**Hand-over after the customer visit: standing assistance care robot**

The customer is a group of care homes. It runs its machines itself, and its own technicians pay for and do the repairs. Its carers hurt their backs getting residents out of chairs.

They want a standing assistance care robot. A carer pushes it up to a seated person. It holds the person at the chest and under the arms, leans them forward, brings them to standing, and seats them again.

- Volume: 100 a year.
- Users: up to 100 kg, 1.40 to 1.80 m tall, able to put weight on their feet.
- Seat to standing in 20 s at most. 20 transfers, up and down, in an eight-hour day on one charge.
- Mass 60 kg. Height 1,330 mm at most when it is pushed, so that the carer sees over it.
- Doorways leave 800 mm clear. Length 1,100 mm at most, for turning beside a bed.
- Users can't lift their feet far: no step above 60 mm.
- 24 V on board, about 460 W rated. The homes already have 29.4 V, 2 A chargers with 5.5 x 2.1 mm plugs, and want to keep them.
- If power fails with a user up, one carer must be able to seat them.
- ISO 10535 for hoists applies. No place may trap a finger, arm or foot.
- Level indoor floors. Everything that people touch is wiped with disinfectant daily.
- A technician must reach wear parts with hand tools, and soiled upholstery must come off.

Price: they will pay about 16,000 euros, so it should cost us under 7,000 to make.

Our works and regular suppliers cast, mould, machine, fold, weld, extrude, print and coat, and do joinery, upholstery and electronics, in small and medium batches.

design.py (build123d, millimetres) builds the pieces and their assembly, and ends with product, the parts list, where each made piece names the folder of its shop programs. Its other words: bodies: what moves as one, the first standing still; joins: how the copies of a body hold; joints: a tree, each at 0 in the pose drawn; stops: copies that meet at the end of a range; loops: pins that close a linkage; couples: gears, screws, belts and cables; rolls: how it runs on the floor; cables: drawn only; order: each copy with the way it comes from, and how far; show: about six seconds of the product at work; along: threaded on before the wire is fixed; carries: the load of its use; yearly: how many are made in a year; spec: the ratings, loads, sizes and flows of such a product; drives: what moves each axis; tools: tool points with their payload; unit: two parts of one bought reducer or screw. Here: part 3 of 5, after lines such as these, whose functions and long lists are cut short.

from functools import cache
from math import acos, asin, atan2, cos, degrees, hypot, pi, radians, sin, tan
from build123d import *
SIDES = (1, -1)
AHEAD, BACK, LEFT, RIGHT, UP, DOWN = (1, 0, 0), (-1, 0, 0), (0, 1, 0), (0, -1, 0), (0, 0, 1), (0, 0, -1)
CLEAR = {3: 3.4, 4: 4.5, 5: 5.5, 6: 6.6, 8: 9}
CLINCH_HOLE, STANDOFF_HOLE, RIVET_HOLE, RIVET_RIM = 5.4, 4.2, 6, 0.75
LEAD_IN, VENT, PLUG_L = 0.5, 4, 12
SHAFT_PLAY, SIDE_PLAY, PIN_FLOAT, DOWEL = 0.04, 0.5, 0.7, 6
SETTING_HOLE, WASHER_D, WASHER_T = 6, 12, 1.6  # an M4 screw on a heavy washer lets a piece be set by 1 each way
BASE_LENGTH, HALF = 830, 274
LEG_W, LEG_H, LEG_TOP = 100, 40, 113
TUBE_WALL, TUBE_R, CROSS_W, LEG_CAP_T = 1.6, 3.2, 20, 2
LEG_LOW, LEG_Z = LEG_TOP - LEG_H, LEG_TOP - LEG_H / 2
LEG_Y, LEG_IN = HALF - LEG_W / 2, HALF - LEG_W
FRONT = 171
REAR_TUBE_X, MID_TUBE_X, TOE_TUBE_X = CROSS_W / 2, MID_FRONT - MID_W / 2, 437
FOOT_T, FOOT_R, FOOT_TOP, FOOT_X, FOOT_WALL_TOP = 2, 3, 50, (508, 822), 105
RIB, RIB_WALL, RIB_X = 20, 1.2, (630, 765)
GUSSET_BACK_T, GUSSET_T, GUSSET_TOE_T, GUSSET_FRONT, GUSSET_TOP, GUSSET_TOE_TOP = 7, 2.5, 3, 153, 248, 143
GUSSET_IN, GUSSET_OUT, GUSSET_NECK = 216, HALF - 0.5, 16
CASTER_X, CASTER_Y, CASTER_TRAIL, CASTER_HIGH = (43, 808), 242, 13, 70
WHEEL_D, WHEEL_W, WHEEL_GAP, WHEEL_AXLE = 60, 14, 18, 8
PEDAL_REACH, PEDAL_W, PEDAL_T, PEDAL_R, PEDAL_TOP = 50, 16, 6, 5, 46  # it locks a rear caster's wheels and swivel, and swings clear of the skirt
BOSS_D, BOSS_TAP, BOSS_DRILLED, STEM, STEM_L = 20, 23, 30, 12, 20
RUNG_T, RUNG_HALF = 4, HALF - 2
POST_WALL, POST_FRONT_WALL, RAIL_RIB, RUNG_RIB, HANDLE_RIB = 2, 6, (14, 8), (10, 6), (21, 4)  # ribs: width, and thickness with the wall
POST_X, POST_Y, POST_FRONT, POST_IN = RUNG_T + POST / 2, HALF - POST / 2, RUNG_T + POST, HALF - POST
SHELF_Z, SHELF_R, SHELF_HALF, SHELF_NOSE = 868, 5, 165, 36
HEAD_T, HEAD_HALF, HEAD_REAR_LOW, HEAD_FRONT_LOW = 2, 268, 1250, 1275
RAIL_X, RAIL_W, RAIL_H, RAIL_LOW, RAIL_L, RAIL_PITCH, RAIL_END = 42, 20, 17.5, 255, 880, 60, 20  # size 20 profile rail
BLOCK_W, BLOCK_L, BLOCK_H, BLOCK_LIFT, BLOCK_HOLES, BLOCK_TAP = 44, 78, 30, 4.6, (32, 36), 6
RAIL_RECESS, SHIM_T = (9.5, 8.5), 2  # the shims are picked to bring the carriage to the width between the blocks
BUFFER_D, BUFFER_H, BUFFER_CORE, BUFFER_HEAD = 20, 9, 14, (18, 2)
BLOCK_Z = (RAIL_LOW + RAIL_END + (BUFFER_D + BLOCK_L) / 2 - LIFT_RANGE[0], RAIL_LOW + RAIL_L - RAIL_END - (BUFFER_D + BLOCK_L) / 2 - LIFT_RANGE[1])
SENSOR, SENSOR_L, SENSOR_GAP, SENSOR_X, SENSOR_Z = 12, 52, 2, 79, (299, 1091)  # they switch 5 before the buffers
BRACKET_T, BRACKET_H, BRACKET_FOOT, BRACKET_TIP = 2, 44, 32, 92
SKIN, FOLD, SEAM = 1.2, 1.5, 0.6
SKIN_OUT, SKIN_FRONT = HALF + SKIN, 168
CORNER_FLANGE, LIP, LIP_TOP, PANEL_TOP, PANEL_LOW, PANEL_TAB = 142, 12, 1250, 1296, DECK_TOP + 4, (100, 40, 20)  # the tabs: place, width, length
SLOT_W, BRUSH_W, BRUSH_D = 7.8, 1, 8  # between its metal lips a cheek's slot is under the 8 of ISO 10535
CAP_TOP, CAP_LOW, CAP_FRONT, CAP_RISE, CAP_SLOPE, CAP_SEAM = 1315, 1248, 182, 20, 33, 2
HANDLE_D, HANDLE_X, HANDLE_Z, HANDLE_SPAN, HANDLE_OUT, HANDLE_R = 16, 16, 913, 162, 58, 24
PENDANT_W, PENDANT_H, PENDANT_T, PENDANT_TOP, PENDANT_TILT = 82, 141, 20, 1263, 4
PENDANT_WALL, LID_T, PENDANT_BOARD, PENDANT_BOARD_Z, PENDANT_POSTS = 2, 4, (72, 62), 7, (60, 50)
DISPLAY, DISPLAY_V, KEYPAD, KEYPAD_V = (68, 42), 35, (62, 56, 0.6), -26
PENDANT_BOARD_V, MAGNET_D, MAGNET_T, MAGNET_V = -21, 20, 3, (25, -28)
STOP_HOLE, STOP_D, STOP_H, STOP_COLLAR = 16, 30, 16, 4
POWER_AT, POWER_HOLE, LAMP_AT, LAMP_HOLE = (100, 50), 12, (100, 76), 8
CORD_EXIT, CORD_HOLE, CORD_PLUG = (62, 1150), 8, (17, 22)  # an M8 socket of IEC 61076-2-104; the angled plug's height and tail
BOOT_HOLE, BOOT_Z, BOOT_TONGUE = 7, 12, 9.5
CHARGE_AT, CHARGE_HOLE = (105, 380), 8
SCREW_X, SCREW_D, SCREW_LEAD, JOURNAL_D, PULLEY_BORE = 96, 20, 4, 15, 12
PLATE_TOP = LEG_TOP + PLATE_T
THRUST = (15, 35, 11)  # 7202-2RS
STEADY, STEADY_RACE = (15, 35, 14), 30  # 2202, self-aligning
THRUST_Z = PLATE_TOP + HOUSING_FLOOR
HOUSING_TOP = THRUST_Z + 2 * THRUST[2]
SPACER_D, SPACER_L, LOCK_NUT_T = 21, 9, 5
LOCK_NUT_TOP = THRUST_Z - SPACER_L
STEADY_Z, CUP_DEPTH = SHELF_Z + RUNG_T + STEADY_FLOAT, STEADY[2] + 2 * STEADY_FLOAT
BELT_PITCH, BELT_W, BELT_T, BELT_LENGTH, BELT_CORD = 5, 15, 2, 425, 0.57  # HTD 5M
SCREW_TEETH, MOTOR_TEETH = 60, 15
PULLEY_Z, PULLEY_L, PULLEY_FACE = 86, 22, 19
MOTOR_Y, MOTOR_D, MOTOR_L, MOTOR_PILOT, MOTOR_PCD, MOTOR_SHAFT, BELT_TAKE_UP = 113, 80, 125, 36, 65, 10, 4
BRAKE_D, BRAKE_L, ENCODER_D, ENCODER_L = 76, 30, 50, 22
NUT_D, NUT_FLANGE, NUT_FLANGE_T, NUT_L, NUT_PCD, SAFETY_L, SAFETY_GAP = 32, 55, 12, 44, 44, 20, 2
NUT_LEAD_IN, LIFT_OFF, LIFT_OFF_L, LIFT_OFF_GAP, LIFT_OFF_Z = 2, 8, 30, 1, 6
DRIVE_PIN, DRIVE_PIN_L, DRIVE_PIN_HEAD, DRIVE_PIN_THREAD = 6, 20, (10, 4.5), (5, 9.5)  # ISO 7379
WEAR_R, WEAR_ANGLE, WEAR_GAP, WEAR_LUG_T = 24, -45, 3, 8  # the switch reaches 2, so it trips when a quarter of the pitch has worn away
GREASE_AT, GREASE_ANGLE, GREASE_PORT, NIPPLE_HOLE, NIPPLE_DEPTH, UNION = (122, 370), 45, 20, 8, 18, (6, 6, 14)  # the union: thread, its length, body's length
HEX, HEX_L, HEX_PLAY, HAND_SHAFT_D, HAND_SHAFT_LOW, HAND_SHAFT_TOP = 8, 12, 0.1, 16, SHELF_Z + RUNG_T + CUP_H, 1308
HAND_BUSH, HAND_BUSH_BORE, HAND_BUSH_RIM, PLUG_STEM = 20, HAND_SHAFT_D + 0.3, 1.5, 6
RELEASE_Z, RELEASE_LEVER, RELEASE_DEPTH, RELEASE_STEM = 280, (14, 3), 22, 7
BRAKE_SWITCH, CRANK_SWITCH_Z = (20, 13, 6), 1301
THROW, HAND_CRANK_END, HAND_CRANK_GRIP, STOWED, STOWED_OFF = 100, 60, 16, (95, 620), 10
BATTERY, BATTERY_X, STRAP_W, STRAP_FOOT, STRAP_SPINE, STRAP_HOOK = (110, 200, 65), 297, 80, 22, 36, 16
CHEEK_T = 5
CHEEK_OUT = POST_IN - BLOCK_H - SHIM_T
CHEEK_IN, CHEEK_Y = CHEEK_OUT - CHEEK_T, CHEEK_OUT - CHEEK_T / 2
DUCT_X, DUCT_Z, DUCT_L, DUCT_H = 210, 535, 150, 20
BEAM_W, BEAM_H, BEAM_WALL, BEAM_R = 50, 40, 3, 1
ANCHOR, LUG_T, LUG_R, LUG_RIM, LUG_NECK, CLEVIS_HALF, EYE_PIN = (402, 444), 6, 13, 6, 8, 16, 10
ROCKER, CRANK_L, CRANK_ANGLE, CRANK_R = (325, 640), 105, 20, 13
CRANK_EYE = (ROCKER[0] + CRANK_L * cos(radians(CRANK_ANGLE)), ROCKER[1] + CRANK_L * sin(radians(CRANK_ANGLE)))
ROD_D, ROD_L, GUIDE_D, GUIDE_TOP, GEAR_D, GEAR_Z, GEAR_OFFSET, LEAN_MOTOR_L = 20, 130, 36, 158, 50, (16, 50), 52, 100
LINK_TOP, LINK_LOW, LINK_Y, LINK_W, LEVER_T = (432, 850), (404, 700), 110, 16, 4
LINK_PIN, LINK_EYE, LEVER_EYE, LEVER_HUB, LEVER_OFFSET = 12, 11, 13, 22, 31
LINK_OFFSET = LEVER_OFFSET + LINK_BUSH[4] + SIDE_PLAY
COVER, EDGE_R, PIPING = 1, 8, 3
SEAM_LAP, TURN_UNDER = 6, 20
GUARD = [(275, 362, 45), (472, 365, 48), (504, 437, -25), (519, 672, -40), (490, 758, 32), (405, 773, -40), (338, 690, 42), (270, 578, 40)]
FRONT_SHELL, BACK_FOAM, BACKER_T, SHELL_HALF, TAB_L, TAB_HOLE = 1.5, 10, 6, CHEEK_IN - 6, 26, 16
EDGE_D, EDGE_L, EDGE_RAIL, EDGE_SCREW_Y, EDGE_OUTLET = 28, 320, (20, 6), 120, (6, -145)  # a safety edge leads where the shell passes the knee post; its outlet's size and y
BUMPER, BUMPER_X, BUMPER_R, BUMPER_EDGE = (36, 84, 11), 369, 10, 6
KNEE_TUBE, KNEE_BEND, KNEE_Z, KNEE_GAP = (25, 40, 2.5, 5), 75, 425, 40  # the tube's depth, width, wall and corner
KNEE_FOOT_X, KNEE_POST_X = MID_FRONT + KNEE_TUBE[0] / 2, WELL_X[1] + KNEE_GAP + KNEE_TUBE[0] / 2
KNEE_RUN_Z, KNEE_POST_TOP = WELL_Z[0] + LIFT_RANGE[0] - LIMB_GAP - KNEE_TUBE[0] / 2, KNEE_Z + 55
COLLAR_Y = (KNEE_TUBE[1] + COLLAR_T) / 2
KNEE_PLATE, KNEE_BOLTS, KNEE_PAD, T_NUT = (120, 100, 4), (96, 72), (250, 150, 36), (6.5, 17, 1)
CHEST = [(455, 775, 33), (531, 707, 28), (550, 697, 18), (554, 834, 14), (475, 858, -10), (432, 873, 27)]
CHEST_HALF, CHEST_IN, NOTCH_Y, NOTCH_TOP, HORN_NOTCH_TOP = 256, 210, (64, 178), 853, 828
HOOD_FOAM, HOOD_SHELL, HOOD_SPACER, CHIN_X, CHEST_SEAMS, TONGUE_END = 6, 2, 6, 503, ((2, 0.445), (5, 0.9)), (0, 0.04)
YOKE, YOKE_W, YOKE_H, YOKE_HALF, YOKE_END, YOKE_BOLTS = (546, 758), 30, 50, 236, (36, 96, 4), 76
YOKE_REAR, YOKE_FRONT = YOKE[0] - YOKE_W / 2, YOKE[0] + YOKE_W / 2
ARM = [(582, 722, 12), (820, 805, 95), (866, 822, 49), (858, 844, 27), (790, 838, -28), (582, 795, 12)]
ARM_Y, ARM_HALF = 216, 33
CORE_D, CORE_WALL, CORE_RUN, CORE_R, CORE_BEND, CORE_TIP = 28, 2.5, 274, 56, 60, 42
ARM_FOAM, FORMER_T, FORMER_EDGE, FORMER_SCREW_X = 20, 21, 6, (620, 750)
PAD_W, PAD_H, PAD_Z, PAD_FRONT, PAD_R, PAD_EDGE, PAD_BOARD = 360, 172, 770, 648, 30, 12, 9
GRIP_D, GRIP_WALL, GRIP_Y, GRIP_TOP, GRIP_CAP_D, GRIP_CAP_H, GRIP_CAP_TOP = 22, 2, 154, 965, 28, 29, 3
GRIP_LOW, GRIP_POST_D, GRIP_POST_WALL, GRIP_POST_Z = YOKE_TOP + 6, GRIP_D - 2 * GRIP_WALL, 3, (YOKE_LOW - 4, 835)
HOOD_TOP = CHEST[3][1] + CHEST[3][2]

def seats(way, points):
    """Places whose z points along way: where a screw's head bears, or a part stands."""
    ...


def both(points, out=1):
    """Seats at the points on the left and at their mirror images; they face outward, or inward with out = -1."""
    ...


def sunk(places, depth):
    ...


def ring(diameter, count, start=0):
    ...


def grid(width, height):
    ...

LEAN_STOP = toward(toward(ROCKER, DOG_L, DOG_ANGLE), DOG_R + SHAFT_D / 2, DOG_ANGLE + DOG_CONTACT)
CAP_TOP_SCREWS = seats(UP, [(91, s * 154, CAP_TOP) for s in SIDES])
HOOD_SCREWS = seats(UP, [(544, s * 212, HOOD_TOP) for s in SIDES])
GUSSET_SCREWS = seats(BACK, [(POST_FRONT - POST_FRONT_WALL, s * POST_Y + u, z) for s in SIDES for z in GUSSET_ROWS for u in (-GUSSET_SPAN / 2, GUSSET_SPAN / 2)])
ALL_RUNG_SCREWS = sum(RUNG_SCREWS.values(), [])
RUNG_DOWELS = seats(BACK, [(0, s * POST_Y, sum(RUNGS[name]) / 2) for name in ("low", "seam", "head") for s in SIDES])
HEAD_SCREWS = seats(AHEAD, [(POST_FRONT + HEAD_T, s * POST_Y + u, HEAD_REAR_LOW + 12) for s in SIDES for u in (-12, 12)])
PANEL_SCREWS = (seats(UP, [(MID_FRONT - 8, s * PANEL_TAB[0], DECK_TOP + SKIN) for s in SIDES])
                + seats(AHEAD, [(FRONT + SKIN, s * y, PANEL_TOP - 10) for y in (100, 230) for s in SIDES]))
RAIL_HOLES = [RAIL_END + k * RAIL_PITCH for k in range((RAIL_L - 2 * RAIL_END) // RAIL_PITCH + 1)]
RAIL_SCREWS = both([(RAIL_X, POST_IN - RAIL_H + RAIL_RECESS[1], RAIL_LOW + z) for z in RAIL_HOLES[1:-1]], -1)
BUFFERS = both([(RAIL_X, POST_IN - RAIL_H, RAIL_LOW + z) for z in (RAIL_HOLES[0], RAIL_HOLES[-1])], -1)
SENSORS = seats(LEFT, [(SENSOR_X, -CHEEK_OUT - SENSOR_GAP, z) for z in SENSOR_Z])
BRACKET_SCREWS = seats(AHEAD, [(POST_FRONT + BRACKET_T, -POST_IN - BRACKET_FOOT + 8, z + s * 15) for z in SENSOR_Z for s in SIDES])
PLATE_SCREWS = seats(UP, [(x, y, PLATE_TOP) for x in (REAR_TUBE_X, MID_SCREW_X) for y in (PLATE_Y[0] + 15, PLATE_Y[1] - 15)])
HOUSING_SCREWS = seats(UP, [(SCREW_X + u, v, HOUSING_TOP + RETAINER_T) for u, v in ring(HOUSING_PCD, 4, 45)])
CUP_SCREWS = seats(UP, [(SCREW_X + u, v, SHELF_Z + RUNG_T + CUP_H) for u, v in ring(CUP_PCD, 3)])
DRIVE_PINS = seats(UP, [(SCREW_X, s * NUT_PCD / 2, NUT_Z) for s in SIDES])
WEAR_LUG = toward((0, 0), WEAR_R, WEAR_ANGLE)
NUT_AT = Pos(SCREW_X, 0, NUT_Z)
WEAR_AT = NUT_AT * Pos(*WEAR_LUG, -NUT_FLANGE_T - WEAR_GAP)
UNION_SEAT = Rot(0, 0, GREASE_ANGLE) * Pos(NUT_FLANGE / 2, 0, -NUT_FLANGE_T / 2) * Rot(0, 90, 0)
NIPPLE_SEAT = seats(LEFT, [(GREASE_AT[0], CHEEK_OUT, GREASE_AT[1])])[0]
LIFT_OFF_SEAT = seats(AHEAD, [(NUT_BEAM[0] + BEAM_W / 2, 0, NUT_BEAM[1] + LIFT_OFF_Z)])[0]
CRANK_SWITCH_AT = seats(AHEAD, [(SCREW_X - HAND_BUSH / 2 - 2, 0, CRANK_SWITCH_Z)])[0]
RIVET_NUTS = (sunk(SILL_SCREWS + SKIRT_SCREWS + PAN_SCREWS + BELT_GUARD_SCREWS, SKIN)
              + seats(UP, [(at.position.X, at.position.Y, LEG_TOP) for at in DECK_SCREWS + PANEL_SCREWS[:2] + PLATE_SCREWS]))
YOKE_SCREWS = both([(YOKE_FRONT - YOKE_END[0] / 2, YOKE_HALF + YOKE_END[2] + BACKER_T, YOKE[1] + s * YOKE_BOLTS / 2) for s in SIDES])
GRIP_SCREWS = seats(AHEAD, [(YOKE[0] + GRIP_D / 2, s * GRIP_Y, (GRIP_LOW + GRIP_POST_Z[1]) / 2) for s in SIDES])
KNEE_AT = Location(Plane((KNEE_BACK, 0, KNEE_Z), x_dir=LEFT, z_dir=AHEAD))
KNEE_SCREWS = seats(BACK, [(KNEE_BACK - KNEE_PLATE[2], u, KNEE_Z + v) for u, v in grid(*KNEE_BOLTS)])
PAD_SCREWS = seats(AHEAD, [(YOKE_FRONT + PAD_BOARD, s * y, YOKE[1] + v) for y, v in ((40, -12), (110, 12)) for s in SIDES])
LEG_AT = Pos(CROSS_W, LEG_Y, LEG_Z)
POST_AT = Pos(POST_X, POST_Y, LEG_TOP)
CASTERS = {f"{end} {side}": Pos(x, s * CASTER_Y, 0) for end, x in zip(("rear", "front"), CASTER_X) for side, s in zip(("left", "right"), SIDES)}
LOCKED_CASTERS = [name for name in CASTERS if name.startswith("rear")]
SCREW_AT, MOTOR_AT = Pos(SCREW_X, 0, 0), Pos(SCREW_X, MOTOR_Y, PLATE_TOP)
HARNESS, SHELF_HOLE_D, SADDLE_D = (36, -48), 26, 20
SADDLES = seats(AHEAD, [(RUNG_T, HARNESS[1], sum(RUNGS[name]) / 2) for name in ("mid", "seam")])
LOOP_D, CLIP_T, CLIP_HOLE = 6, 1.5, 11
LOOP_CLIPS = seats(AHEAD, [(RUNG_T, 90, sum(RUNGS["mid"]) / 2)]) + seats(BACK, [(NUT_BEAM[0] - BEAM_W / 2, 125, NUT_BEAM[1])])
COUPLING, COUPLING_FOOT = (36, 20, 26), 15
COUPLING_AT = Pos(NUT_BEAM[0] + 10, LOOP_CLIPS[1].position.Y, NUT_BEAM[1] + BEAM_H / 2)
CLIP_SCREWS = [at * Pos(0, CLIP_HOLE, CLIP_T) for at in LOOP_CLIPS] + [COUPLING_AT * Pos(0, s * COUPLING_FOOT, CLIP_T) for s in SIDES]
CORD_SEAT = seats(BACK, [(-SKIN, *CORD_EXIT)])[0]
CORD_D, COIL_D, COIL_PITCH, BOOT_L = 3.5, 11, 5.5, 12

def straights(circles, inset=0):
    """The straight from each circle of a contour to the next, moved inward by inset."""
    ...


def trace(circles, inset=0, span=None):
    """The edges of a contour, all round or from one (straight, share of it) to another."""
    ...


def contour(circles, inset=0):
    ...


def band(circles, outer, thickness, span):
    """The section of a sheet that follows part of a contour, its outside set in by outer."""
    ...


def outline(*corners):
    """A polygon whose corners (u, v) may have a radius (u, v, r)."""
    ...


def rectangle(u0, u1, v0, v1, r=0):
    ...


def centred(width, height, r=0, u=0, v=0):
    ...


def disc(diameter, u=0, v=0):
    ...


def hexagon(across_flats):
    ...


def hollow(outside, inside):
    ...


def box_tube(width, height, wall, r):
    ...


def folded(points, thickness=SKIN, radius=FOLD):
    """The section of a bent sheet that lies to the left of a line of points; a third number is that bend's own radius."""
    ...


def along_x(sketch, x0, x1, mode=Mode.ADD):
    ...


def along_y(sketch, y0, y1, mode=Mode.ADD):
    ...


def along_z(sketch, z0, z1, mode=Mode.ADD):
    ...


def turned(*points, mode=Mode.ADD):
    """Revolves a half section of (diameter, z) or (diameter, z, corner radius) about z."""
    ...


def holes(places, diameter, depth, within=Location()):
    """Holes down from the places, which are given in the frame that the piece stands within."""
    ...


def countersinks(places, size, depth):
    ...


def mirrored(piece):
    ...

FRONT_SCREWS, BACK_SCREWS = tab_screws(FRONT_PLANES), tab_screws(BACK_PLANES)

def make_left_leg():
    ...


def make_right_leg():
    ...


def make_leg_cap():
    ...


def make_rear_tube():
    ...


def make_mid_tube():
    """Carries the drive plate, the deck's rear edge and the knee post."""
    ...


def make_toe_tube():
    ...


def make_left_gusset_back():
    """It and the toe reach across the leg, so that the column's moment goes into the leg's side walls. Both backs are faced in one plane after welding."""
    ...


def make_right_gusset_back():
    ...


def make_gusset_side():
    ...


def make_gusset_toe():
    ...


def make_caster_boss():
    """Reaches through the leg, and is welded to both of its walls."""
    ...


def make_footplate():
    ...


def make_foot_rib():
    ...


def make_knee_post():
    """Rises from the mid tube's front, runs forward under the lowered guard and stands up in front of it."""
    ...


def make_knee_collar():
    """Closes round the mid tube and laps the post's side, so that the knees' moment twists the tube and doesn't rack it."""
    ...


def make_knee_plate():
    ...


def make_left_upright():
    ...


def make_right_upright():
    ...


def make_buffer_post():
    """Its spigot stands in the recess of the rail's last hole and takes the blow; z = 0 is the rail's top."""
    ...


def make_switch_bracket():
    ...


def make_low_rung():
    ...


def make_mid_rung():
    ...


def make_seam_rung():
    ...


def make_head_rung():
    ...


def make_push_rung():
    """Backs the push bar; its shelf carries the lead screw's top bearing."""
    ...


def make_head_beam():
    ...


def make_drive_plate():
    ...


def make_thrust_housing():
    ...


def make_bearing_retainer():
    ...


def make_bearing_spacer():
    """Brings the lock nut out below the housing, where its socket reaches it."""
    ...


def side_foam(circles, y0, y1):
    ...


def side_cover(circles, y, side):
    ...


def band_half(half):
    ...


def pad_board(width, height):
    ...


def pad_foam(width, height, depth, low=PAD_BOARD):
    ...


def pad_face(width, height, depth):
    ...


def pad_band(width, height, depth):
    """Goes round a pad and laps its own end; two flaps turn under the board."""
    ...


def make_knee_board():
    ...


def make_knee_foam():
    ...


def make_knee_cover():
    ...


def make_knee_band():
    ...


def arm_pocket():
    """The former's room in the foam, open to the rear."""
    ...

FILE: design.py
def make_left_arm_foam():
    with BuildPart() as part:
        add(side_foam(ARM, 0, ARM_HALF))
        along_y(arm_pocket(), 0, FORMER_T, Mode.SUBTRACT)
    return part.part


def make_right_arm_foam():
    return mirrored(make_left_arm_foam())


def make_left_arm_cover():
    return side_cover(ARM, ARM_HALF, 1)


def make_right_arm_cover():
    return side_cover(ARM, ARM_HALF, -1)


def make_arm_band():
    with BuildPart() as part:
        along_y(band(ARM, 0, COVER, ((5, 0.72), (5, 0.3))), -band_half(ARM_HALF), band_half(ARM_HALF))
    return part.part


CHEST_BOARD_IN = YOKE_HALF + YOKE_END[2]
CHEST_WRAP = CHEST_BOARD_IN + BACKER_T


def front_openings(half):
    """Room for the chest pad and the arm tubes in what wraps the chest support."""
    along_y(rectangle(CHEST[2][0], PAD_FRONT, 0, PAD_Z), -half, half, Mode.SUBTRACT)
    along_y(rectangle(CHEST[3][0], PAD_FRONT, PAD_Z, CAP_TOP), -half, half, Mode.SUBTRACT)
    for s in SIDES:
        along_x(disc(CORE_D + 2, s * ARM_Y, YOKE[1]), YOKE_FRONT - 1, PAD_FRONT, Mode.SUBTRACT)


def rear_notch(share, y0, y1):
    """Cuts the hood's rear wall away below that share of its height."""
    for s in SIDES:
        along_y(band(CHEST, -COVER, 12, ((5, share), (5, 1))), s * y0, s * y1, Mode.SUBTRACT)


def hood_wrap(outer, thickness, start, hole=CLEAR[3], half=CHEST_WRAP):
    """Over the chest support's top and down its back; a tongue goes on under it between the links."""
    top, low = (p.Y for p in straights(CHEST)[5])
    with BuildPart() as part:
        along_y(band(CHEST, outer, thickness, (start, CHEST_SEAMS[1])), -half, half)
        along_y(band(CHEST, outer, thickness, (CHEST_SEAMS[1], TONGUE_END)), -NOTCH_Y[0], NOTCH_Y[0])
        rear_notch((top - NOTCH_TOP) / (top - low), *NOTCH_Y)
        rear_notch((top - HORN_NOTCH_TOP) / (top - low), NOTCH_Y[1], CHEST_IN)
        front_openings(PAD_W / 2 + 2)
        for s in SIDES:
            along_z(centred(GRIP_D + 14, GRIP_D + 1, GRIP_D / 2, YOKE[0] + 6.5, s * GRIP_Y), HOOD_TOP - 10, HOOD_TOP, Mode.SUBTRACT)
        holes(HOOD_SCREWS, hole, 10)
    return part.part


def chin_wrap(outer, thickness, stop, half=CHEST_WRAP):
    a, b = straights(CHEST)[0]
    with BuildPart() as part:
        along_y(band(CHEST, outer, thickness, (CHEST_SEAMS[1], stop)), -half, half)
        along_y(band(CHEST, -COVER, 12, ((5, 0.8), (0, (CHIN_X - a.X) / (b.X - a.X)))), -CHEST_IN, CHEST_IN, Mode.SUBTRACT)
        front_openings(PAD_W / 2 + 2)
    return part.part


def make_hood_shell():
    return hood_wrap(COVER + HOOD_FOAM, HOOD_SHELL, (3, 0))


def make_hood_foam():
    return hood_wrap(COVER, HOOD_FOAM, CHEST_SEAMS[0], HOOD_SPACER, CHEST_WRAP - SEAM_LAP)


def make_hood_cover():
    return hood_wrap(0, COVER, CHEST_SEAMS[0])


def make_chin_shell():
    return chin_wrap(COVER + HOOD_FOAM, HOOD_SHELL, (1, 1))


def make_chin_foam():
    return chin_wrap(COVER, HOOD_FOAM, CHEST_SEAMS[0], CHEST_WRAP - SEAM_LAP)


def make_chin_cover():
    return chin_wrap(0, COVER, CHEST_SEAMS[0])


def make_left_chest_board():
    with BuildPart() as part:
        along_y(contour(CHEST, COVER + HOOD_FOAM + HOOD_SHELL), CHEST_BOARD_IN, CHEST_WRAP)
        countersinks(YOKE_SCREWS, 4, BACKER_T)
    return part.part


def make_right_chest_board():
    return mirrored(make_left_chest_board())


def make_left_chest_foam():
    return side_foam(CHEST, CHEST_WRAP, CHEST_HALF)


def make_right_chest_foam():
    return mirrored(make_left_chest_foam())


def make_left_chest_cover():
    return side_cover(CHEST, CHEST_HALF, 1)


def make_right_chest_cover():
    return side_cover(CHEST, CHEST_HALF, -1)


PAD_AT = Location(Plane((YOKE_FRONT, 0, PAD_Z), x_dir=LEFT, z_dir=AHEAD))
PAD = (PAD_W, PAD_H, PAD_FRONT - YOKE_FRONT)


def make_pad_board():
    with BuildPart() as part:
        pad_board(PAD_W, PAD_H)
        countersinks([PAD_AT.inverse() * at for at in PAD_SCREWS], 4, PAD_BOARD)
    return part.part


def make_pad_foam():
    return pad_foam(*PAD)


def make_pad_cover():
    return pad_face(*PAD)


def make_pad_band():
    return pad_band(*PAD)


def make_grip():
    with BuildPart() as part:
        along_z(hollow(disc(GRIP_D), disc(GRIP_D - 2 * GRIP_WALL)), 0, GRIP_TOP - GRIP_CAP_TOP - GRIP_LOW)
        holes(GRIP_SCREWS, CLEAR[5], GRIP_D / 2, Pos(YOKE[0], GRIP_Y, GRIP_LOW))
    return part.part


def make_grip_cap():
    bore, c = GRIP_D + 0.2, LEAD_IN
    with BuildPart() as part:
        turned((bore + 2 * c, -GRIP_CAP_H), (GRIP_CAP_D, -GRIP_CAP_H), (GRIP_CAP_D, 0, 3), (0, 0), (0, -GRIP_CAP_TOP), (bore, -GRIP_CAP_TOP), (bore, c - GRIP_CAP_H))
    return part.part


def make_grip_collar():
    with BuildPart() as part:
        turned((GRIP_D + 0.2, 0), (GRIP_CAP_D, 0), (GRIP_CAP_D, 4, 1.5), (GRIP_D + 0.2, 4))
    return part.part


# Bought parts

def shank(size, length):
    return (0, -length), (size * 0.8, -length), (size, size * 0.1 - length)


@cache
def cap_screw(size, length):
    """ISO 4762."""
    head, key = {4: (7, 3), 5: (8.5, 4), 6: (10, 5)}[size]
    with BuildPart() as part:
        turned(*shank(size, length), (size, 0), (head, 0), (head, 0.9 * size), (head - 0.2 * size, size), (0, size))
        along_z(hexagon(key), 0.45 * size, size, Mode.SUBTRACT)
    return part.part


@cache
def button_screw(size, length):
    """ISO 7380."""
    head, key, high = {5: 9.5, 6: 10.5, 8: 14}[size], size * 0.62, size * 0.55
    with BuildPart() as part:
        turned(*shank(size, length), (size, 0), (head, 0), (head, high, 0.85 * high), (0, high))
        along_z(hexagon(key), 0.4 * high, high, Mode.SUBTRACT)
    return part.part


@cache
def pan_screw(size, length):
    """ISO 7045, or a tapping screw with the same head."""
    head, high = {2.9: (5.5, 2.4), 3: (5.6, 2.4), 4: (8, 3.1)}[size]
    with BuildPart() as part:
        turned(*shank(size, length), (size, 0), (head, 0), (head, high, 0.75 * high), (0, high))
        for slot in (centred(size, size / 5), centred(size / 5, size)):
            along_z(slot, 0.45 * high, high, Mode.SUBTRACT)
    return part.part


@cache
def sunk_screw(size, length):
    """ISO 10642."""
    with BuildPart() as part:
        turned(*shank(size, length), (size, -0.62 * size), (2.24 * size, 0), (0, 0))
        along_z(hexagon(0.62 * size), -0.44 * size, 0, Mode.SUBTRACT)
    return part.part


@cache
def sleeve(bore, outside, length):
    """A washer, a spacer or a bearing's ring, standing on z = 0."""
    with BuildPart() as part:
        along_z(hollow(disc(outside), disc(bore)), 0, length)
    return part.part


@cache
def nut(size, across_flats, high):
    with BuildPart() as part:
        along_z(hollow(hexagon(across_flats), disc(size)), 0, high)
    return part.part


@cache
def dowel(length):
    """ISO 2338."""
    c = 0.1 * DOWEL
    with BuildPart() as part:
        turned((0, 0), (DOWEL - 2 * c, 0), (DOWEL, c), (DOWEL, length - c), (DOWEL - 2 * c, length), (0, length))
    return part.part


def make_drive_pin():
    """ISO 7379; its shoulder stands on z = 0."""
    (head, high), (size, length), top = DRIVE_PIN_HEAD, DRIVE_PIN_THREAD, DRIVE_PIN_L
    with BuildPart() as part:
        turned(*shank(size, length), (size, 0), (DRIVE_PIN, 0), (DRIVE_PIN, top), (head, top), (head, top + high, 0.5), (0, top + high))
        along_z(hexagon(3), top + 2, top + high, Mode.SUBTRACT)
    return part.part


def set_screw(size, length):
    """ISO 4026."""
    with BuildPart() as part:
        turned(*shank(size, length), (size, 0), (0, 0))
        along_z(hexagon(size / 2), -0.39 * size, 0, Mode.SUBTRACT)
    return part.part


def make_t_nut():
    """Its flange lies on the board at z = 0."""
    barrel, flange, thickness = T_NUT
    with BuildPart() as part:
        turned((5, -8), (barrel, -8), (barrel, 0), (flange, 0), (flange, thickness), (5, thickness))
    return part.part


def make_post_plug():
    depth, width, wall, r = KNEE_TUBE
    with BuildPart() as part:
        along_z(centred(depth, width, r), 0, 3)
        along_z(box_tube(depth - 2 * wall, width - 2 * wall, 1.5, r - wall), -12, 0)
    return part.part


@cache
def clinch_nut():
    with BuildPart() as part:
        turned((4, -0.9), (CLINCH_HOLE, -0.9), (CLINCH_HOLE, 0), (7.9, 0), (7.9, 2), (4, 2))
    return part.part


RIVET_THREAD = (-TUBE_WALL, -9)


@cache
def rivet_nut(size):
    """Its head lies flush at z = 0."""
    (top, low), body = RIVET_THREAD, RIVET_HOLE
    with BuildPart() as part:
        turned((size, low), (body - 0.8, low), (body, low + 0.4), (body, -RIVET_RIM), (body + 2 * RIVET_RIM, 0), (size + 1, 0), (size + 1, top), (size, top))
    return part.part

@cache
def e_clip(groove, outside, thickness):
    """DIN 6799."""
    with BuildPart() as part:
        along_z(hollow(disc(outside), disc(groove)), 0, thickness)
        along_z(rectangle(0, outside, -0.42 * groove, 0.42 * groove), 0, thickness, Mode.SUBTRACT)
    return part.part


@cache
def flanged_bush(bore, outside, length, flange, thickness):
    """The flange's underside is z = 0."""
    with BuildPart() as part:
        turned((bore, thickness - length), (outside, thickness - length), (outside, 0), (flange, 0), (flange, thickness), (bore, thickness))
    return part.part


def inner_ring(bore, outside, width):
    return sleeve(bore, bore + 0.32 * (outside - bore), width)


def outer_ring(bore, outside, width):
    return sleeve(bore + 0.32 * (outside - bore) + 0.2, outside, width)


def steady_ring(outer):
    """The self-aligning bearing's rings meet in its spherical race; the balls are drawn with the inner one."""
    bore, outside, width = STEADY
    with BuildPart() as part:
        add(sleeve(bore, outside, width))
        with Locations((0, 0, width / 2)):
            Sphere(STEADY_RACE / 2 + 0.05 * outer, mode=Mode.SUBTRACT if outer else Mode.INTERSECT)
    return part.part


@cache
def grommet(bore, hole, sheet):
    """Its groove holds a sheet from z = 0 to -sheet."""
    with BuildPart() as part:
        turned((bore, -sheet - 2), (hole, -sheet - 2), (hole + 2, -sheet - 0.5), (hole + 2, -sheet), (hole, -sheet), (hole, 0), (hole + 4, 0), (hole + 4, 2, 1), (bore, 2))
    return part.part


def make_caster_stem():
    with BuildPart() as part:
        turned((0, 42), (10, 42), (10, CASTER_HIGH), (STEM, CASTER_HIGH), (STEM, CASTER_HIGH + STEM_L), (0, CASTER_HIGH + STEM_L))
        along_z(hexagon(19), CASTER_HIGH - 5, CASTER_HIGH)
    return part.part


def caster_flank():
    return contour([(-CASTER_TRAIL, WHEEL_D / 2, 22), (1, 54, 6), (-CASTER_TRAIL, 42, 20)])


def make_caster_body():
    half, hub = WHEEL_GAP / 2 - 0.5, (-CASTER_TRAIL, WHEEL_D / 2)
    with BuildPart() as part:
        along_y(caster_flank(), -half, half)
        along_z(disc(2 * half - 0.4), 36, CASTER_HIGH - 5)
        along_z(disc(10.1), 42, CASTER_HIGH, Mode.SUBTRACT)
        along_y(disc(WHEEL_AXLE + 0.1, *hub), -half, half, Mode.SUBTRACT)
    return part.part


def make_caster_pedal():
    """It trails between the wheels and stands out behind the column, where the carer's foot reaches it."""
    half = PEDAL_W / 2
    with BuildPart() as part:
        along_z(rectangle(-PEDAL_REACH, -CASTER_TRAIL, -half, half, PEDAL_R), PEDAL_TOP - PEDAL_T, PEDAL_TOP)
        along_y(caster_flank(), -half, half, Mode.SUBTRACT)
    return part.part


def make_caster_wheels():
    inner, outer = WHEEL_GAP / 2, WHEEL_GAP / 2 + WHEEL_W
    wheel = [(WHEEL_AXLE, inner), (WHEEL_D, inner, 2), (WHEEL_D, outer, 3), (WHEEL_D - 12, outer), (WHEEL_D - 14, outer - 1.5), (0, outer)]
    with BuildPart() as part:
        turned(*[(d, -z, *r) for d, z, *r in wheel[::-1]], *wheel)
    return part.part


def rail_section(play=0):
    w, waist = RAIL_W / 2 + play, RAIL_W / 2 - 3 + play
    right = [(w, 0), (w, 5), (waist, 7.5), (waist, 10.5), (w, 13), (w, RAIL_H + play - 1), (w - 1, RAIL_H + play)]
    return outline(*right, *[(-u, v) for u, v in right[::-1]])


def make_rail():
    """Lies along y on z = 0."""
    with BuildPart() as part:
        along_y(rail_section(), -RAIL_L / 2, RAIL_L / 2)
        tops = [Pos(0, y - RAIL_L / 2, RAIL_H) for y in RAIL_HOLES]
        holes(tops, 6, RAIL_H)
        holes(tops, *RAIL_RECESS)
    return part.part


def make_rail_block():
    with BuildPart() as part:
        along_y(rectangle(-BLOCK_W / 2, BLOCK_W / 2, BLOCK_LIFT, BLOCK_H, 1), -BLOCK_L / 2 + 14, BLOCK_L / 2 - 14)
        along_y(rectangle(1 - BLOCK_W / 2, BLOCK_W / 2 - 1, BLOCK_LIFT, BLOCK_H - 1, 2), -BLOCK_L / 2, BLOCK_L / 2)
        along_y(rail_section(0.04), -BLOCK_L / 2, BLOCK_L / 2, Mode.SUBTRACT)
        holes([Pos(u, v, BLOCK_H) for u, v in grid(*BLOCK_HOLES)], 5, BLOCK_TAP)
    return part.part


def proximity_switch(d, length):
    """Its sensing face is z = 0."""
    with BuildPart() as part:
        turned((0, -length), (d - 2, -length), (d - 2, 4 - length), (d, 4 - length), (d, -1), (d - 2, 0), (0, 0))
    return part.part


def keyway(shaft, key):
    return centred(key, key, u=shaft / 2)


KEY_Z = (PULLEY_Z + 4, PULLEY_Z + 18)
SHAFT_LOW, SHAFT_SHOULDER = PULLEY_Z + 0.5, PULLEY_Z + PULLEY_L


def make_lead_screw():
    """A hexagon at its top takes the hand shaft, and holds the screw while the lock nut is tightened."""
    top = HAND_SHAFT_LOW
    with BuildPart() as part:
        turned((5, SHAFT_LOW), (PULLEY_BORE, SHAFT_LOW), (PULLEY_BORE, SHAFT_SHOULDER), (JOURNAL_D, SHAFT_SHOULDER), (JOURNAL_D, HOUSING_TOP), (SCREW_D, HOUSING_TOP),
               (SCREW_D, STEADY_Z - 1), (SCREW_D - 2, STEADY_Z), (JOURNAL_D, STEADY_Z), (JOURNAL_D, top - 1), (JOURNAL_D - 2, top), (0, top), (0, SHAFT_LOW + 14), (5, SHAFT_LOW + 14))
        along_z(hexagon(HEX), top, top + HEX_L - 0.5)
        along_z(keyway(PULLEY_BORE, 4), *KEY_Z, Mode.SUBTRACT)
    return part.part


def make_lift_nut():
    """The flange's top is z = 0."""
    top, c = NUT_L - NUT_FLANGE_T, NUT_LEAD_IN
    with BuildPart() as part:
        turned((SCREW_D, -NUT_FLANGE_T), (NUT_FLANGE, -NUT_FLANGE_T), (NUT_FLANGE, 0), (NUT_D, 0), (NUT_D, top - c), (NUT_D - 2 * c, top), (SCREW_D, top))
        holes(DRIVE_PINS, DRIVE_PIN_THREAD[0], NUT_FLANGE_T, NUT_AT)
        holes([UNION_SEAT], UNION[0], UNION[1] + 2)
        holes([UNION_SEAT], 3, NUT_FLANGE / 2)  # leads the grease into the thread
        along_z(centred(NUT_D, 8), -NUT_FLANGE_T, 6 - NUT_FLANGE_T, Mode.SUBTRACT)
    return part.part


def make_safety_nut():
    """Two dogs make it follow the lift nut without load; the switch in its lug sees the flange sink as the lift nut wears."""
    top = -NUT_FLANGE_T - SAFETY_GAP
    with BuildPart() as part:
        along_z(centred(NUT_D - 2, 8), top, 4 - NUT_FLANGE_T)
        along_z(disc(NUT_D), top - SAFETY_L, top)
        along_z(contour([(0, 0, NUT_D / 2), (*WEAR_LUG, LIFT_OFF)]), top - SAFETY_L, top - SAFETY_L + WEAR_LUG_T)
        along_z(disc(SCREW_D), top - SAFETY_L, 0, Mode.SUBTRACT)
        along_z(disc(LIFT_OFF, *WEAR_LUG), top - SAFETY_L, top - SAFETY_L + WEAR_LUG_T, Mode.SUBTRACT)
    return part.part


def make_grease_union():
    size, length, body = UNION
    with BuildPart() as part:
        turned((2.5, -length), (size, -length), (size, 0), (9, 0), (9, body, 1), (2.5, body))
        along_z(hollow(hexagon(10), disc(size)), 0, 5)
    return part.part


def make_grease_nipple():
    """A DIN 71412 head on a bulkhead union."""
    with BuildPart() as part:
        add(panel_part(NIPPLE_HOLE, NIPPLE_DEPTH, 10, 2))
        along_z(hexagon(11), 0, 4)
        turned((0, 4), (4.8, 4), (4.8, 8), (6.5, 10, 1), (4, 13), (0, 13))
        along_z(disc(2), -NIPPLE_DEPTH, 13, Mode.SUBTRACT)
    return part.part


def make_shaft_nut():
    with BuildPart() as part:
        along_z(hollow(disc(25), disc(JOURNAL_D)), -LOCK_NUT_T, -1)
        along_z(hollow(disc(21), disc(JOURNAL_D)), -1, 0)
        with PolarLocations(12.5, 4):
            Box(4, 4, 12, mode=Mode.SUBTRACT)
    return part.part


def tip_diameter(teeth):
    return teeth * BELT_PITCH / pi - 2 * BELT_CORD


def pulley(teeth, bore, key, flange):
    tip = tip_diameter(teeth)
    with BuildPart() as part:
        with BuildSketch():
            Circle(tip / 2)
            with PolarLocations(tip / 2 - 0.6, teeth):
                Circle(1.55, mode=Mode.SUBTRACT)
        extrude(amount=PULLEY_FACE)
        along_z(disc(bore + 8), 0, PULLEY_L)
        for z in (0, PULLEY_FACE - 1) if flange else ():
            along_z(disc(flange), z, z + 1)
        along_z(disc(bore), 0, PULLEY_L, Mode.SUBTRACT)
        along_z(keyway(bore, key), 0, PULLEY_L, Mode.SUBTRACT)
    return part.part


def make_screw_pulley():
    return pulley(SCREW_TEETH, PULLEY_BORE, 4, 0)


def make_motor_pulley():
    return pulley(MOTOR_TEETH, MOTOR_SHAFT, 3, 28)


def parallel_key(shaft, key):
    with BuildPart() as part:
        along_z(keyway(shaft, key), *KEY_Z)
    return part.part


def make_belt():
    wheels = [(0, 0, tip_diameter(SCREW_TEETH) / 2), (0, MOTOR_Y, tip_diameter(MOTOR_TEETH) / 2)]
    with BuildPart() as part:
        along_z(hollow(contour(wheels, -BELT_T), contour(wheels)), (PULLEY_FACE - BELT_W) / 2, (PULLEY_FACE + BELT_W) / 2)
    return part.part


ROTOR_TAIL, ROTOR_NECK = 8, 14


def make_motor_case():
    r = MOTOR_D
    with BuildPart() as part:
        turned((ROTOR_NECK + 0.1, -3), (MOTOR_PILOT, -3), (MOTOR_PILOT, 0), (r, 0), (r, 14), (r - 3, 14), (r - 3, MOTOR_L - 26), (r, MOTOR_L - 26), (r, MOTOR_L, 2),
               (ROTOR_TAIL + 0.1, MOTOR_L), (ROTOR_TAIL + 0.1, MOTOR_L - 20), (51, MOTOR_L - 20), (51, 16), (ROTOR_NECK + 0.1, 16))
        holes(seats(DOWN, [(u, v, 0) for u, v in ring(MOTOR_PCD, 4)]), 5, 11)
    return part.part


def make_motor_rotor():
    low, shoulder, top = SHAFT_LOW - PLATE_TOP, SHAFT_SHOULDER - PLATE_TOP, MOTOR_L + BRAKE_L + ENCODER_L - 6
    with BuildPart() as part:
        turned((4, low), (MOTOR_SHAFT, low), (MOTOR_SHAFT, shoulder), (ROTOR_NECK, shoulder), (ROTOR_NECK, 16.1), (50, 16.1), (50, MOTOR_L - 20.1),
               (ROTOR_TAIL, MOTOR_L - 20.1), (ROTOR_TAIL, top), (0, top), (0, low + 12), (4, low + 12))
        along_z(keyway(MOTOR_SHAFT, 3), KEY_Z[0] - PLATE_TOP, KEY_Z[1] - PLATE_TOP, Mode.SUBTRACT)
    return part.part


def make_motor_brake():
    with BuildPart() as part:
        turned((ROTOR_TAIL + 0.1, 0), (BRAKE_D, 0), (BRAKE_D, 4), (BRAKE_D - 14, 4), (BRAKE_D - 14, 9), (BRAKE_D, 9), (BRAKE_D, BRAKE_L, 1), (ROTOR_TAIL + 0.1, BRAKE_L))
    return part.part


RELEASE_TIP = BRAKE_D / 2 + 6


def make_brake_lever():
    """Drawn away from the motor, it lifts the brake's armature against its springs."""
    (width, thickness), top = RELEASE_LEVER, RELEASE_Z - PLATE_TOP - MOTOR_L + 5
    with BuildPart() as part:
        along_x(folded([(BRAKE_D / 2 - 7, 5), (RELEASE_TIP, 5), (RELEASE_TIP, top)], thickness, 2), -width / 2, width / 2)
    return part.part


def make_brake_switch():
    """Stands on the brake; the lever presses it while the brake is free to close."""
    width, depth, high = BRAKE_SWITCH
    with BuildPart() as part:
        along_z(centred(width, depth, 1, v=RELEASE_TIP - RELEASE_LEVER[1] - depth / 2), 0, high)
    return part.part


def pull_knob(neck):
    """Pushed home in its threaded sleeve; the head screws onto the stem."""
    with BuildPart() as part:
        add(panel_part(POWER_HOLE, RELEASE_DEPTH, 16, 4))
        turned((0, 4), (RELEASE_STEM, 4), (RELEASE_STEM, neck), (24, neck + 2), (24, neck + 8, 3), (0, neck + 8))
    return part.part


def make_release_knob():
    return pull_knob(12)


def make_lean_knob():
    return pull_knob(12 + BACK_FOAM + COVER)


def make_safety_edge():
    """A rubber bulb round a chain of contacts, on a rail whose back is z = 0."""
    (width, high), (outlet, y) = EDGE_RAIL, EDGE_OUTLET
    with BuildPart() as part:
        along_y(rectangle(-width / 2, width / 2, -high, 0), -EDGE_L / 2, EDGE_L / 2)
        along_y(disc(EDGE_D, 0, 2 - high - EDGE_D / 2), -EDGE_L / 2, EDGE_L / 2)
        along_z(disc(outlet, 0, y), 0, outlet)
        holes([Pos(0, s * EDGE_SCREW_Y) for s in SIDES], 4, high)
    return part.part


def make_carriage_plug():
    """Both halves, latched, on their foot."""
    length, width, high = COUPLING
    with BuildPart() as part:
        along_z(centred(12, 2 * COUPLING_FOOT + 10, 3), 0, CLIP_T)
        along_z(centred(length, width, 2), 0, high)
        along_z(centred(14, 6, 1), high, high + 3)
        holes([Pos(0, s * COUPLING_FOOT, CLIP_T) for s in SIDES], CLEAR[3], CLIP_T)
    return part.part


def make_pendant_socket():
    with BuildPart() as part:
        add(panel_part(CORD_HOLE, 13, 11, 2))
        along_z(disc(CORD_HOLE), 2, 9)
    return part.part


def make_pendant_plug():
    """Moulded onto the cord; it stands as it sits on its socket."""
    high, tail = CORD_PLUG
    with BuildPart() as part:
        turned((CORD_HOLE, 2.5), (10, 2.5), (10, 11), (9, 11), (9, high + 5, 3), (0, high + 5), (0, 9), (CORD_HOLE, 9))
        along_y(disc(7, 0, high), -tail, 0)
    return part.part


def make_hand_bush():
    with BuildPart() as part:
        turned((HAND_BUSH_BORE, -16), (HAND_BUSH_BORE + 2, -18), (HAND_BUSH, -18), (HAND_BUSH, 0), (HAND_BUSH + 4, 0), (HAND_BUSH + 4, HAND_BUSH_RIM), (HAND_BUSH_BORE, HAND_BUSH_RIM))
    return part.part


def make_socket_plug():
    with BuildPart() as part:
        turned((0, -PLUG_STEM), (HAND_BUSH_BORE, -PLUG_STEM), (HAND_BUSH_BORE, 0), (HAND_BUSH + 2, 0), (HAND_BUSH + 2, 1.5, 1), (0, 1.5))
    return part.part


def make_hand_crank():
    """Its arm lies along z."""
    end, half, r = HAND_CRANK_END, THROW / 2, 12
    path = trace([(-end, -half, 0), (-r, r - half, r), (r, half - r, -r), (end, half, 0)], span=((0, 0), (2, 1)))
    with BuildPart() as part:
        sweep(Plane.YZ.offset(-end) * disc(HEX, 0, -half), Plane.XZ * Wire(path))
        along_x(Pos(0, -half) * hexagon(HEX), -end - HEX_L, HEX_L - end)
        along_x(disc(HAND_CRANK_GRIP, 0, half), r + 3, end + HEX_L)
    return part.part


def make_crank_clip():
    with BuildPart() as part:
        along_z(centred(20, 20, 2), 0, 2)
        along_z(centred(6, 10), 2, STOWED_OFF)
        along_y(disc(HEX + 3, 0, STOWED_OFF), -5, 5)
        along_y(disc(HEX, 0, STOWED_OFF), -5, 5, Mode.SUBTRACT)
        along_y(centred(HEX - 1, HEX, 0, 0, STOWED_OFF + HEX / 2), -5, 5, Mode.SUBTRACT)
    return part.part


def make_cord_boot():
    """A grommet with a tail that keeps the pendant's cord from kinking."""
    with BuildPart() as part:
        add(grommet(4, BOOT_HOLE, PENDANT_WALL))
        turned((4, 2), (9, 2), (7, BOOT_L), (4, BOOT_L))
    return part.part


def make_motor_encoder():
    with BuildPart() as part:
        turned((ROTOR_TAIL + 0.1, 0), (ENCODER_D, 0), (ENCODER_D, ENCODER_L, 3), (0, ENCODER_L), (0, ENCODER_L - 4), (ROTOR_TAIL + 0.1, ENCODER_L - 4))
    return part.part


def make_actuator_body():
    """Stands on its rear eye: gear case, guide tube, and the motor beside it."""
    eye = CLEVIS_HALF - LUG_T - SIDE_PLAY
    with BuildPart() as part:
        along_y(contour([(0, 0, 11), (0, GEAR_Z[0], 11)]), -eye, eye)
        along_z(contour([(0, 0, GEAR_D / 2), (0, GEAR_OFFSET, GEAR_D / 2)]), *GEAR_Z)
        along_z(disc(GUIDE_D), GEAR_Z[1], GUIDE_TOP)
        along_z(disc(GEAR_D - 2, 0, GEAR_OFFSET), GEAR_Z[1], GEAR_Z[1] + LEAN_MOTOR_L)
        along_z(disc(ROD_D + 0.1), GEAR_Z[1], GUIDE_TOP, Mode.SUBTRACT)
        along_y(disc(EYE_PIN + 0.05), -eye, eye, Mode.SUBTRACT)
    return part.part


def make_actuator_rod():
    """Hangs from its eye."""
    eye = CLEVIS_HALF - LEVER_T - SIDE_PLAY
    with BuildPart() as part:
        along_z(disc(ROD_D), -ROD_L, -15)
        along_y(contour([(0, 0, 11), (0, -14, 11)]), -eye, eye)
        along_y(disc(EYE_PIN + 0.05), -eye, eye, Mode.SUBTRACT)
    return part.part


def make_battery():
    with BuildPart() as part:
        along_y(centred(BATTERY[0], BATTERY[2], 3, v=BATTERY[2] / 2), -BATTERY[1] / 2, BATTERY[1] / 2)
        along_y(centred(34, 14, 2, -20, 24), -BATTERY[1] / 2 - 8, -BATTERY[1] / 2)
    return part.part


def make_cable_clip():
    r = LOOP_D / 2 + CLIP_T
    with BuildPart() as part:
        along_x(contour([(0, r, r), (1, CLIP_T / 2, CLIP_T / 2)]), -5, 5)
        along_z(rectangle(-5, 5, 1, CLIP_HOLE + 5, 1), 0, CLIP_T)
        along_x(disc(LOOP_D, 0, r), -5, 5, Mode.SUBTRACT)
        holes([Pos(0, CLIP_HOLE, CLIP_T)], CLEAR[3], CLIP_T)
    return part.part


def make_wire_saddle():
    high = HARNESS[0] - RUNG_T
    with BuildPart() as part:
        along_z(centred(20, 20, 2), 0, 2)
        along_z(centred(5, 5), 2, high)
        along_x(disc(SADDLE_D + 4, 0, high), -3, 3)
        along_x(disc(SADDLE_D, 0, high), -3, 3, Mode.SUBTRACT)
    return part.part


def make_brush_strip():
    with BuildPart() as part:
        along_z(centred(BRUSH_D, BRUSH_W), 0, LIP_TOP - PANEL_LOW)
    return part.part


def make_stop_switch():
    with BuildPart() as part:
        turned((0, -36), (STOP_HOLE - 1, -36), (STOP_HOLE - 1, -12), (STOP_HOLE, -12), (STOP_HOLE, 0), (STOP_D - 1, 0), (STOP_D - 1, STOP_COLLAR), (0, STOP_COLLAR))
    return part.part


def make_stop_button():
    top = STOP_COLLAR + STOP_H
    with BuildPart() as part:
        turned((0, STOP_COLLAR), (STOP_D, STOP_COLLAR), (STOP_D - 1, top, 2), (0, top + 1))
    return part.part


def panel_part(thread, depth, head, high, bore=0):
    """A switch, lamp or socket for a round hole; the panel's face is z = 0."""
    with BuildPart() as part:
        turned((0, -depth), (thread - 1.5, -depth), (thread - 1.5, -8), (thread, -8), (thread, 0), (head, 0), (head, high, high / 2), (0, high))
        if bore:
            holes([Pos(0, 0, high)], bore, 10)
    return part.part


def make_display():
    inside = PENDANT_T - PENDANT_WALL
    with BuildPart() as part:
        along_z(centred(DISPLAY[0] + 6, DISPLAY[1] + 6), inside - 4, inside)
        along_z(centred(*DISPLAY), inside, PENDANT_T - 0.2)
    return part.part


def make_keypad():
    with BuildPart() as part:
        along_z(centred(*KEYPAD[:2], 3), PENDANT_T - KEYPAD[2], PENDANT_T)
    return part.part


def make_magnet():
    with BuildPart() as part:
        along_z(disc(MAGNET_D), 0, MAGNET_T)
    return part.part


def pinned(point, y):
    """A place on the crosswise line through the point (x, z)."""
    return Pos(point[0], y, point[1])


def behind(places, depth):
    """The places on the far side of a sheet, facing the other way."""
    return [at * Rot(180, 0, 0) for at in sunk(places, depth)]


ACROSS, EITHER_HAND = Rot(-90, 0, 0), (Location(), Rot(0, 0, 180))
SENSOR_NUTS = [at for face in sunk(SENSORS, POST_IN - CHEEK_OUT - SENSOR_GAP) for at in (face, *behind([face], BRACKET_T))]
HEAD_NUTS = behind(PANEL_SCREWS[2:] + CAP_TOP_SCREWS, SKIN + HEAD_T)
SHELL_NUTS = behind(FRONT_SCREWS, CHEEK_T + FRONT_SHELL) + behind(BACK_SCREWS, CHEEK_T + SKIN)
LIFT_OFF_AT = behind([LIFT_OFF_SEAT], (BEAM_W - NUT_D) / 2 - LIFT_OFF_GAP)[0]
ARMS = [Pos(0, s * ARM_Y, 0) for s in SIDES]
HANDLE_FEET = both([(HANDLE_X, SKIN_OUT, HANDLE_Z + s * HANDLE_SPAN / 2) for s in SIDES])
RAILS = both([(RAIL_X, POST_IN, RAIL_LOW + RAIL_L / 2)], -1)
BLOCKS = both([(RAIL_X, POST_IN, z) for z in BLOCK_Z], -1)
LINK_PINS = both([(x, LINK_Y - LINK_OFFSET - LEVER_T, z) for x, z in (LINK_TOP, LINK_LOW)], -1)
EYE_PINS = seats(LEFT, [(x, CLEVIS_HALF, z) for x, z in (ANCHOR, CRANK_EYE)])
POWER_SEAT, LAMP_SEAT = Pos(*POWER_AT, CAP_TOP), Pos(*LAMP_AT, CAP_TOP)
CHARGE_SEAT = seats(LEFT, [(CHARGE_AT[0], SKIN_OUT, CHARGE_AT[1])])[0]
BUMPER_AT = Pos(BUMPER_X, 0, GUARD[6][1] + GUARD[6][2])
BRUSH_X = FRONT + SKIN - LIP + BRUSH_D / 2 + 0.5
PANEL_NUTS = (behind([LAMP_SEAT, CHARGE_SEAT, CORD_SEAT], SKIN) + [at for face in sunk([CRANK_SWITCH_AT], CRANK_SWITCH_AT.position.X - POST_FRONT - HEAD_T) for at in (face, *behind([face], HEAD_T))]
              + behind([NIPPLE_SEAT], CHEEK_T) + behind([WEAR_AT], SAFETY_GAP + SAFETY_L - WEAR_GAP))
DUCTS = [Pos(DUCT_X, s * CHEEK_Y, DUCT_Z) * hand for s, hand in zip(SIDES, EITHER_HAND)]
STUBS = [at for x, z in (ROCKER, LEAN_STOP) for at in both([(x, CHEEK_IN, z)])]


def link_bushes(point):
    return [at for s in SIDES for k in SIDES for at in seats((0, k, 0), [(point[0], s * LINK_Y + k * LEVER_OFFSET, point[1])])]


if __name__ == "__main__":
    assembly = Compound(children=[
        LEG_AT * make_left_leg(),  # Left leg-1
        Pos(CROSS_W, -LEG_Y, LEG_Z) * make_right_leg(),  # Right leg-1
        *[Pos(BASE_LENGTH - LEG_CAP_T, s * LEG_Y, LEG_Z) * make_leg_cap() for s in SIDES],  # Leg cap
        Pos(REAR_TUBE_X, 0, LEG_Z) * make_rear_tube(),  # Rear tube-1
        Pos(MID_TUBE_X, 0, LEG_Z) * make_mid_tube(),  # Mid tube-1
        Pos(TOE_TUBE_X, 0, LEG_TOP - RIB / 2) * make_toe_tube(),  # Toe tube-1
        Pos(POST_FRONT, 0, 0) * make_left_gusset_back(),  # Left gusset back-1
        Pos(POST_FRONT, 0, 0) * make_right_gusset_back(),  # Right gusset back-1
        *[Pos(0, s * y, 0) * make_gusset_side() for s in SIDES for y in (GUSSET_IN + GUSSET_T / 2, GUSSET_OUT - GUSSET_T / 2)],  # Gusset side
        *[Pos(GUSSET_FRONT + GUSSET_TOE_T / 2, 0, 0) * hand * make_gusset_toe() for hand in EITHER_HAND],  # Gusset toe
        *[at * Pos(0, 0, CASTER_HIGH) * make_caster_boss() for at in CASTERS.values()],  # Caster boss
        Location() * make_footplate(),  # Footplate-1
        *[Pos(x, 0, FOOT_TOP - FOOT_T - RIB / 2) * make_foot_rib() for x in RIB_X],  # Foot rib
        *[at * rivet_nut(4) for at in RIVET_NUTS],  # Rivet nut
        *[at * make_caster_stem() for at in CASTERS.values()],  # Caster stem
        *[at * make_caster_body() for at in CASTERS.values()],  # Caster body
        *[CASTERS[name] * make_caster_pedal() for name in LOCKED_CASTERS],  # Caster pedal
        *[at * Pos(-CASTER_TRAIL, 0, WHEEL_D / 2) * ACROSS * make_caster_wheels() for at in CASTERS.values()],  # Caster wheels

        Location() * make_knee_post(),  # Knee post-1
        *[Pos(0, s * COLLAR_Y, 0) * make_knee_collar() for s in SIDES],  # Knee collar
        KNEE_AT * make_knee_plate(),  # Knee plate-1
        Pos(KNEE_POST_X, 0, KNEE_POST_TOP) * make_post_plug(),  # Post plug-1
        KNEE_AT * make_knee_board(),  # Knee board-1
        *[at * make_t_nut() for at in behind(KNEE_SCREWS, KNEE_PLATE[2] + PAD_BOARD)],  # Knee nut
        *[at * button_screw(5, 12) for at in KNEE_SCREWS],  # Knee screw
        KNEE_AT * make_knee_foam(),  # Knee foam-1
        KNEE_AT * make_knee_cover(),  # Knee cover-1
        KNEE_AT * make_knee_band(),  # Knee band-1

        POST_AT * make_left_upright(),  # Left upright-1
        Pos(POST_X, -POST_Y, LEG_TOP) * make_right_upright(),  # Right upright-1
        *[at * cap_screw(6, 12) for at in GUSSET_SCREWS],  # Gusset screw
        *[at * make_rail() for at in RAILS],  # Rail
        *[at * make_rail_block() for at in BLOCKS],  # Rail block
        *[at * cap_screw(5, 16) for at in RAIL_SCREWS],  # Rail screw
        *[at * make_buffer_post() for at in BUFFERS],  # Buffer post
        *[at * sleeve(BUFFER_CORE, BUFFER_D, BUFFER_H) for at in BUFFERS],  # Buffer
        *[at * button_screw(5, 35) for at in sunk(BUFFERS, -BUFFER_H - BUFFER_HEAD[1])],  # Buffer screw
        *[Pos(0, 0, z) * make_switch_bracket() for z in SENSOR_Z],  # Switch bracket
        *[at * proximity_switch(SENSOR, SENSOR_L) for at in SENSORS],  # Limit switch
        *[at * nut(SENSOR, 17, 4) for at in SENSOR_NUTS],  # Switch nut
        *[at * cap_screw(4, 8) for at in BRACKET_SCREWS],  # Bracket screw
        Location() * make_low_rung(),  # Low rung-1
        Location() * make_mid_rung(),  # Mid rung-1
        Location() * make_seam_rung(),  # Seam rung-1
        Location() * make_push_rung(),  # Push rung-1
        Location() * make_head_rung(),  # Head rung-1
        *[at * sunk_screw(4, 10) for at in ALL_RUNG_SCREWS],  # Rung screw
        *[at * dowel(RUNG_T + RUNG_RIB[1]) for at in behind(RUNG_DOWELS, 0)],  # Rung dowel

        Pos(*HARNESS, SHELF_Z + RUNG_T) * grommet(SHELF_HOLE_D - 4, SHELF_HOLE_D, RUNG_T),  # Shelf grommet-1
        *[at * make_wire_saddle() for at in SADDLES],  # Wire saddle
        *[at * make_cable_clip() for at in LOOP_CLIPS],  # Cable clip
        COUPLING_AT * make_carriage_plug(),  # Carriage plug-1
        *[at * pan_screw(3, 5) for at in CLIP_SCREWS],  # Clip screw
        Location() * make_head_beam(),  # Head beam-1
        *[at * clinch_nut() for at in HEAD_NUTS],  # Head nut
        *[at * cap_screw(4, 8) for at in HEAD_SCREWS],  # Head screw
        CRANK_SWITCH_AT * proximity_switch(LIFT_OFF, LIFT_OFF_L),  # Crank switch-1

        Location() * make_drive_plate(),  # Drive plate-1
        *[at * sleeve(4.3, WASHER_D, WASHER_T) for at in PLATE_SCREWS + CUP_SCREWS],  # Setting washer
        *[at * cap_screw(4, 16) for at in sunk(PLATE_SCREWS, -WASHER_T)],  # Plate screw
        Pos(SCREW_X, 0, PLATE_TOP) * make_thrust_housing(),  # Thrust housing-1
        *[Pos(SCREW_X, 0, THRUST_Z + k * THRUST[2]) * outer_ring(*THRUST) for k in range(2)],  # Thrust outer ring
        *[Pos(SCREW_X, 0, THRUST_Z + k * THRUST[2]) * inner_ring(*THRUST) for k in range(2)],  # Thrust inner ring
        Pos(SCREW_X, 0, HOUSING_TOP) * make_bearing_retainer(),  # Bearing retainer-1
        *[at * cap_screw(5, 35) for at in HOUSING_SCREWS],  # Housing screw
        SCREW_AT * make_lead_screw(),  # Lead screw-1
        Pos(SCREW_X, 0, LOCK_NUT_TOP) * make_bearing_spacer(),  # Bearing spacer-1
        Pos(SCREW_X, 0, LOCK_NUT_TOP) * make_shaft_nut(),  # Lock nut-1
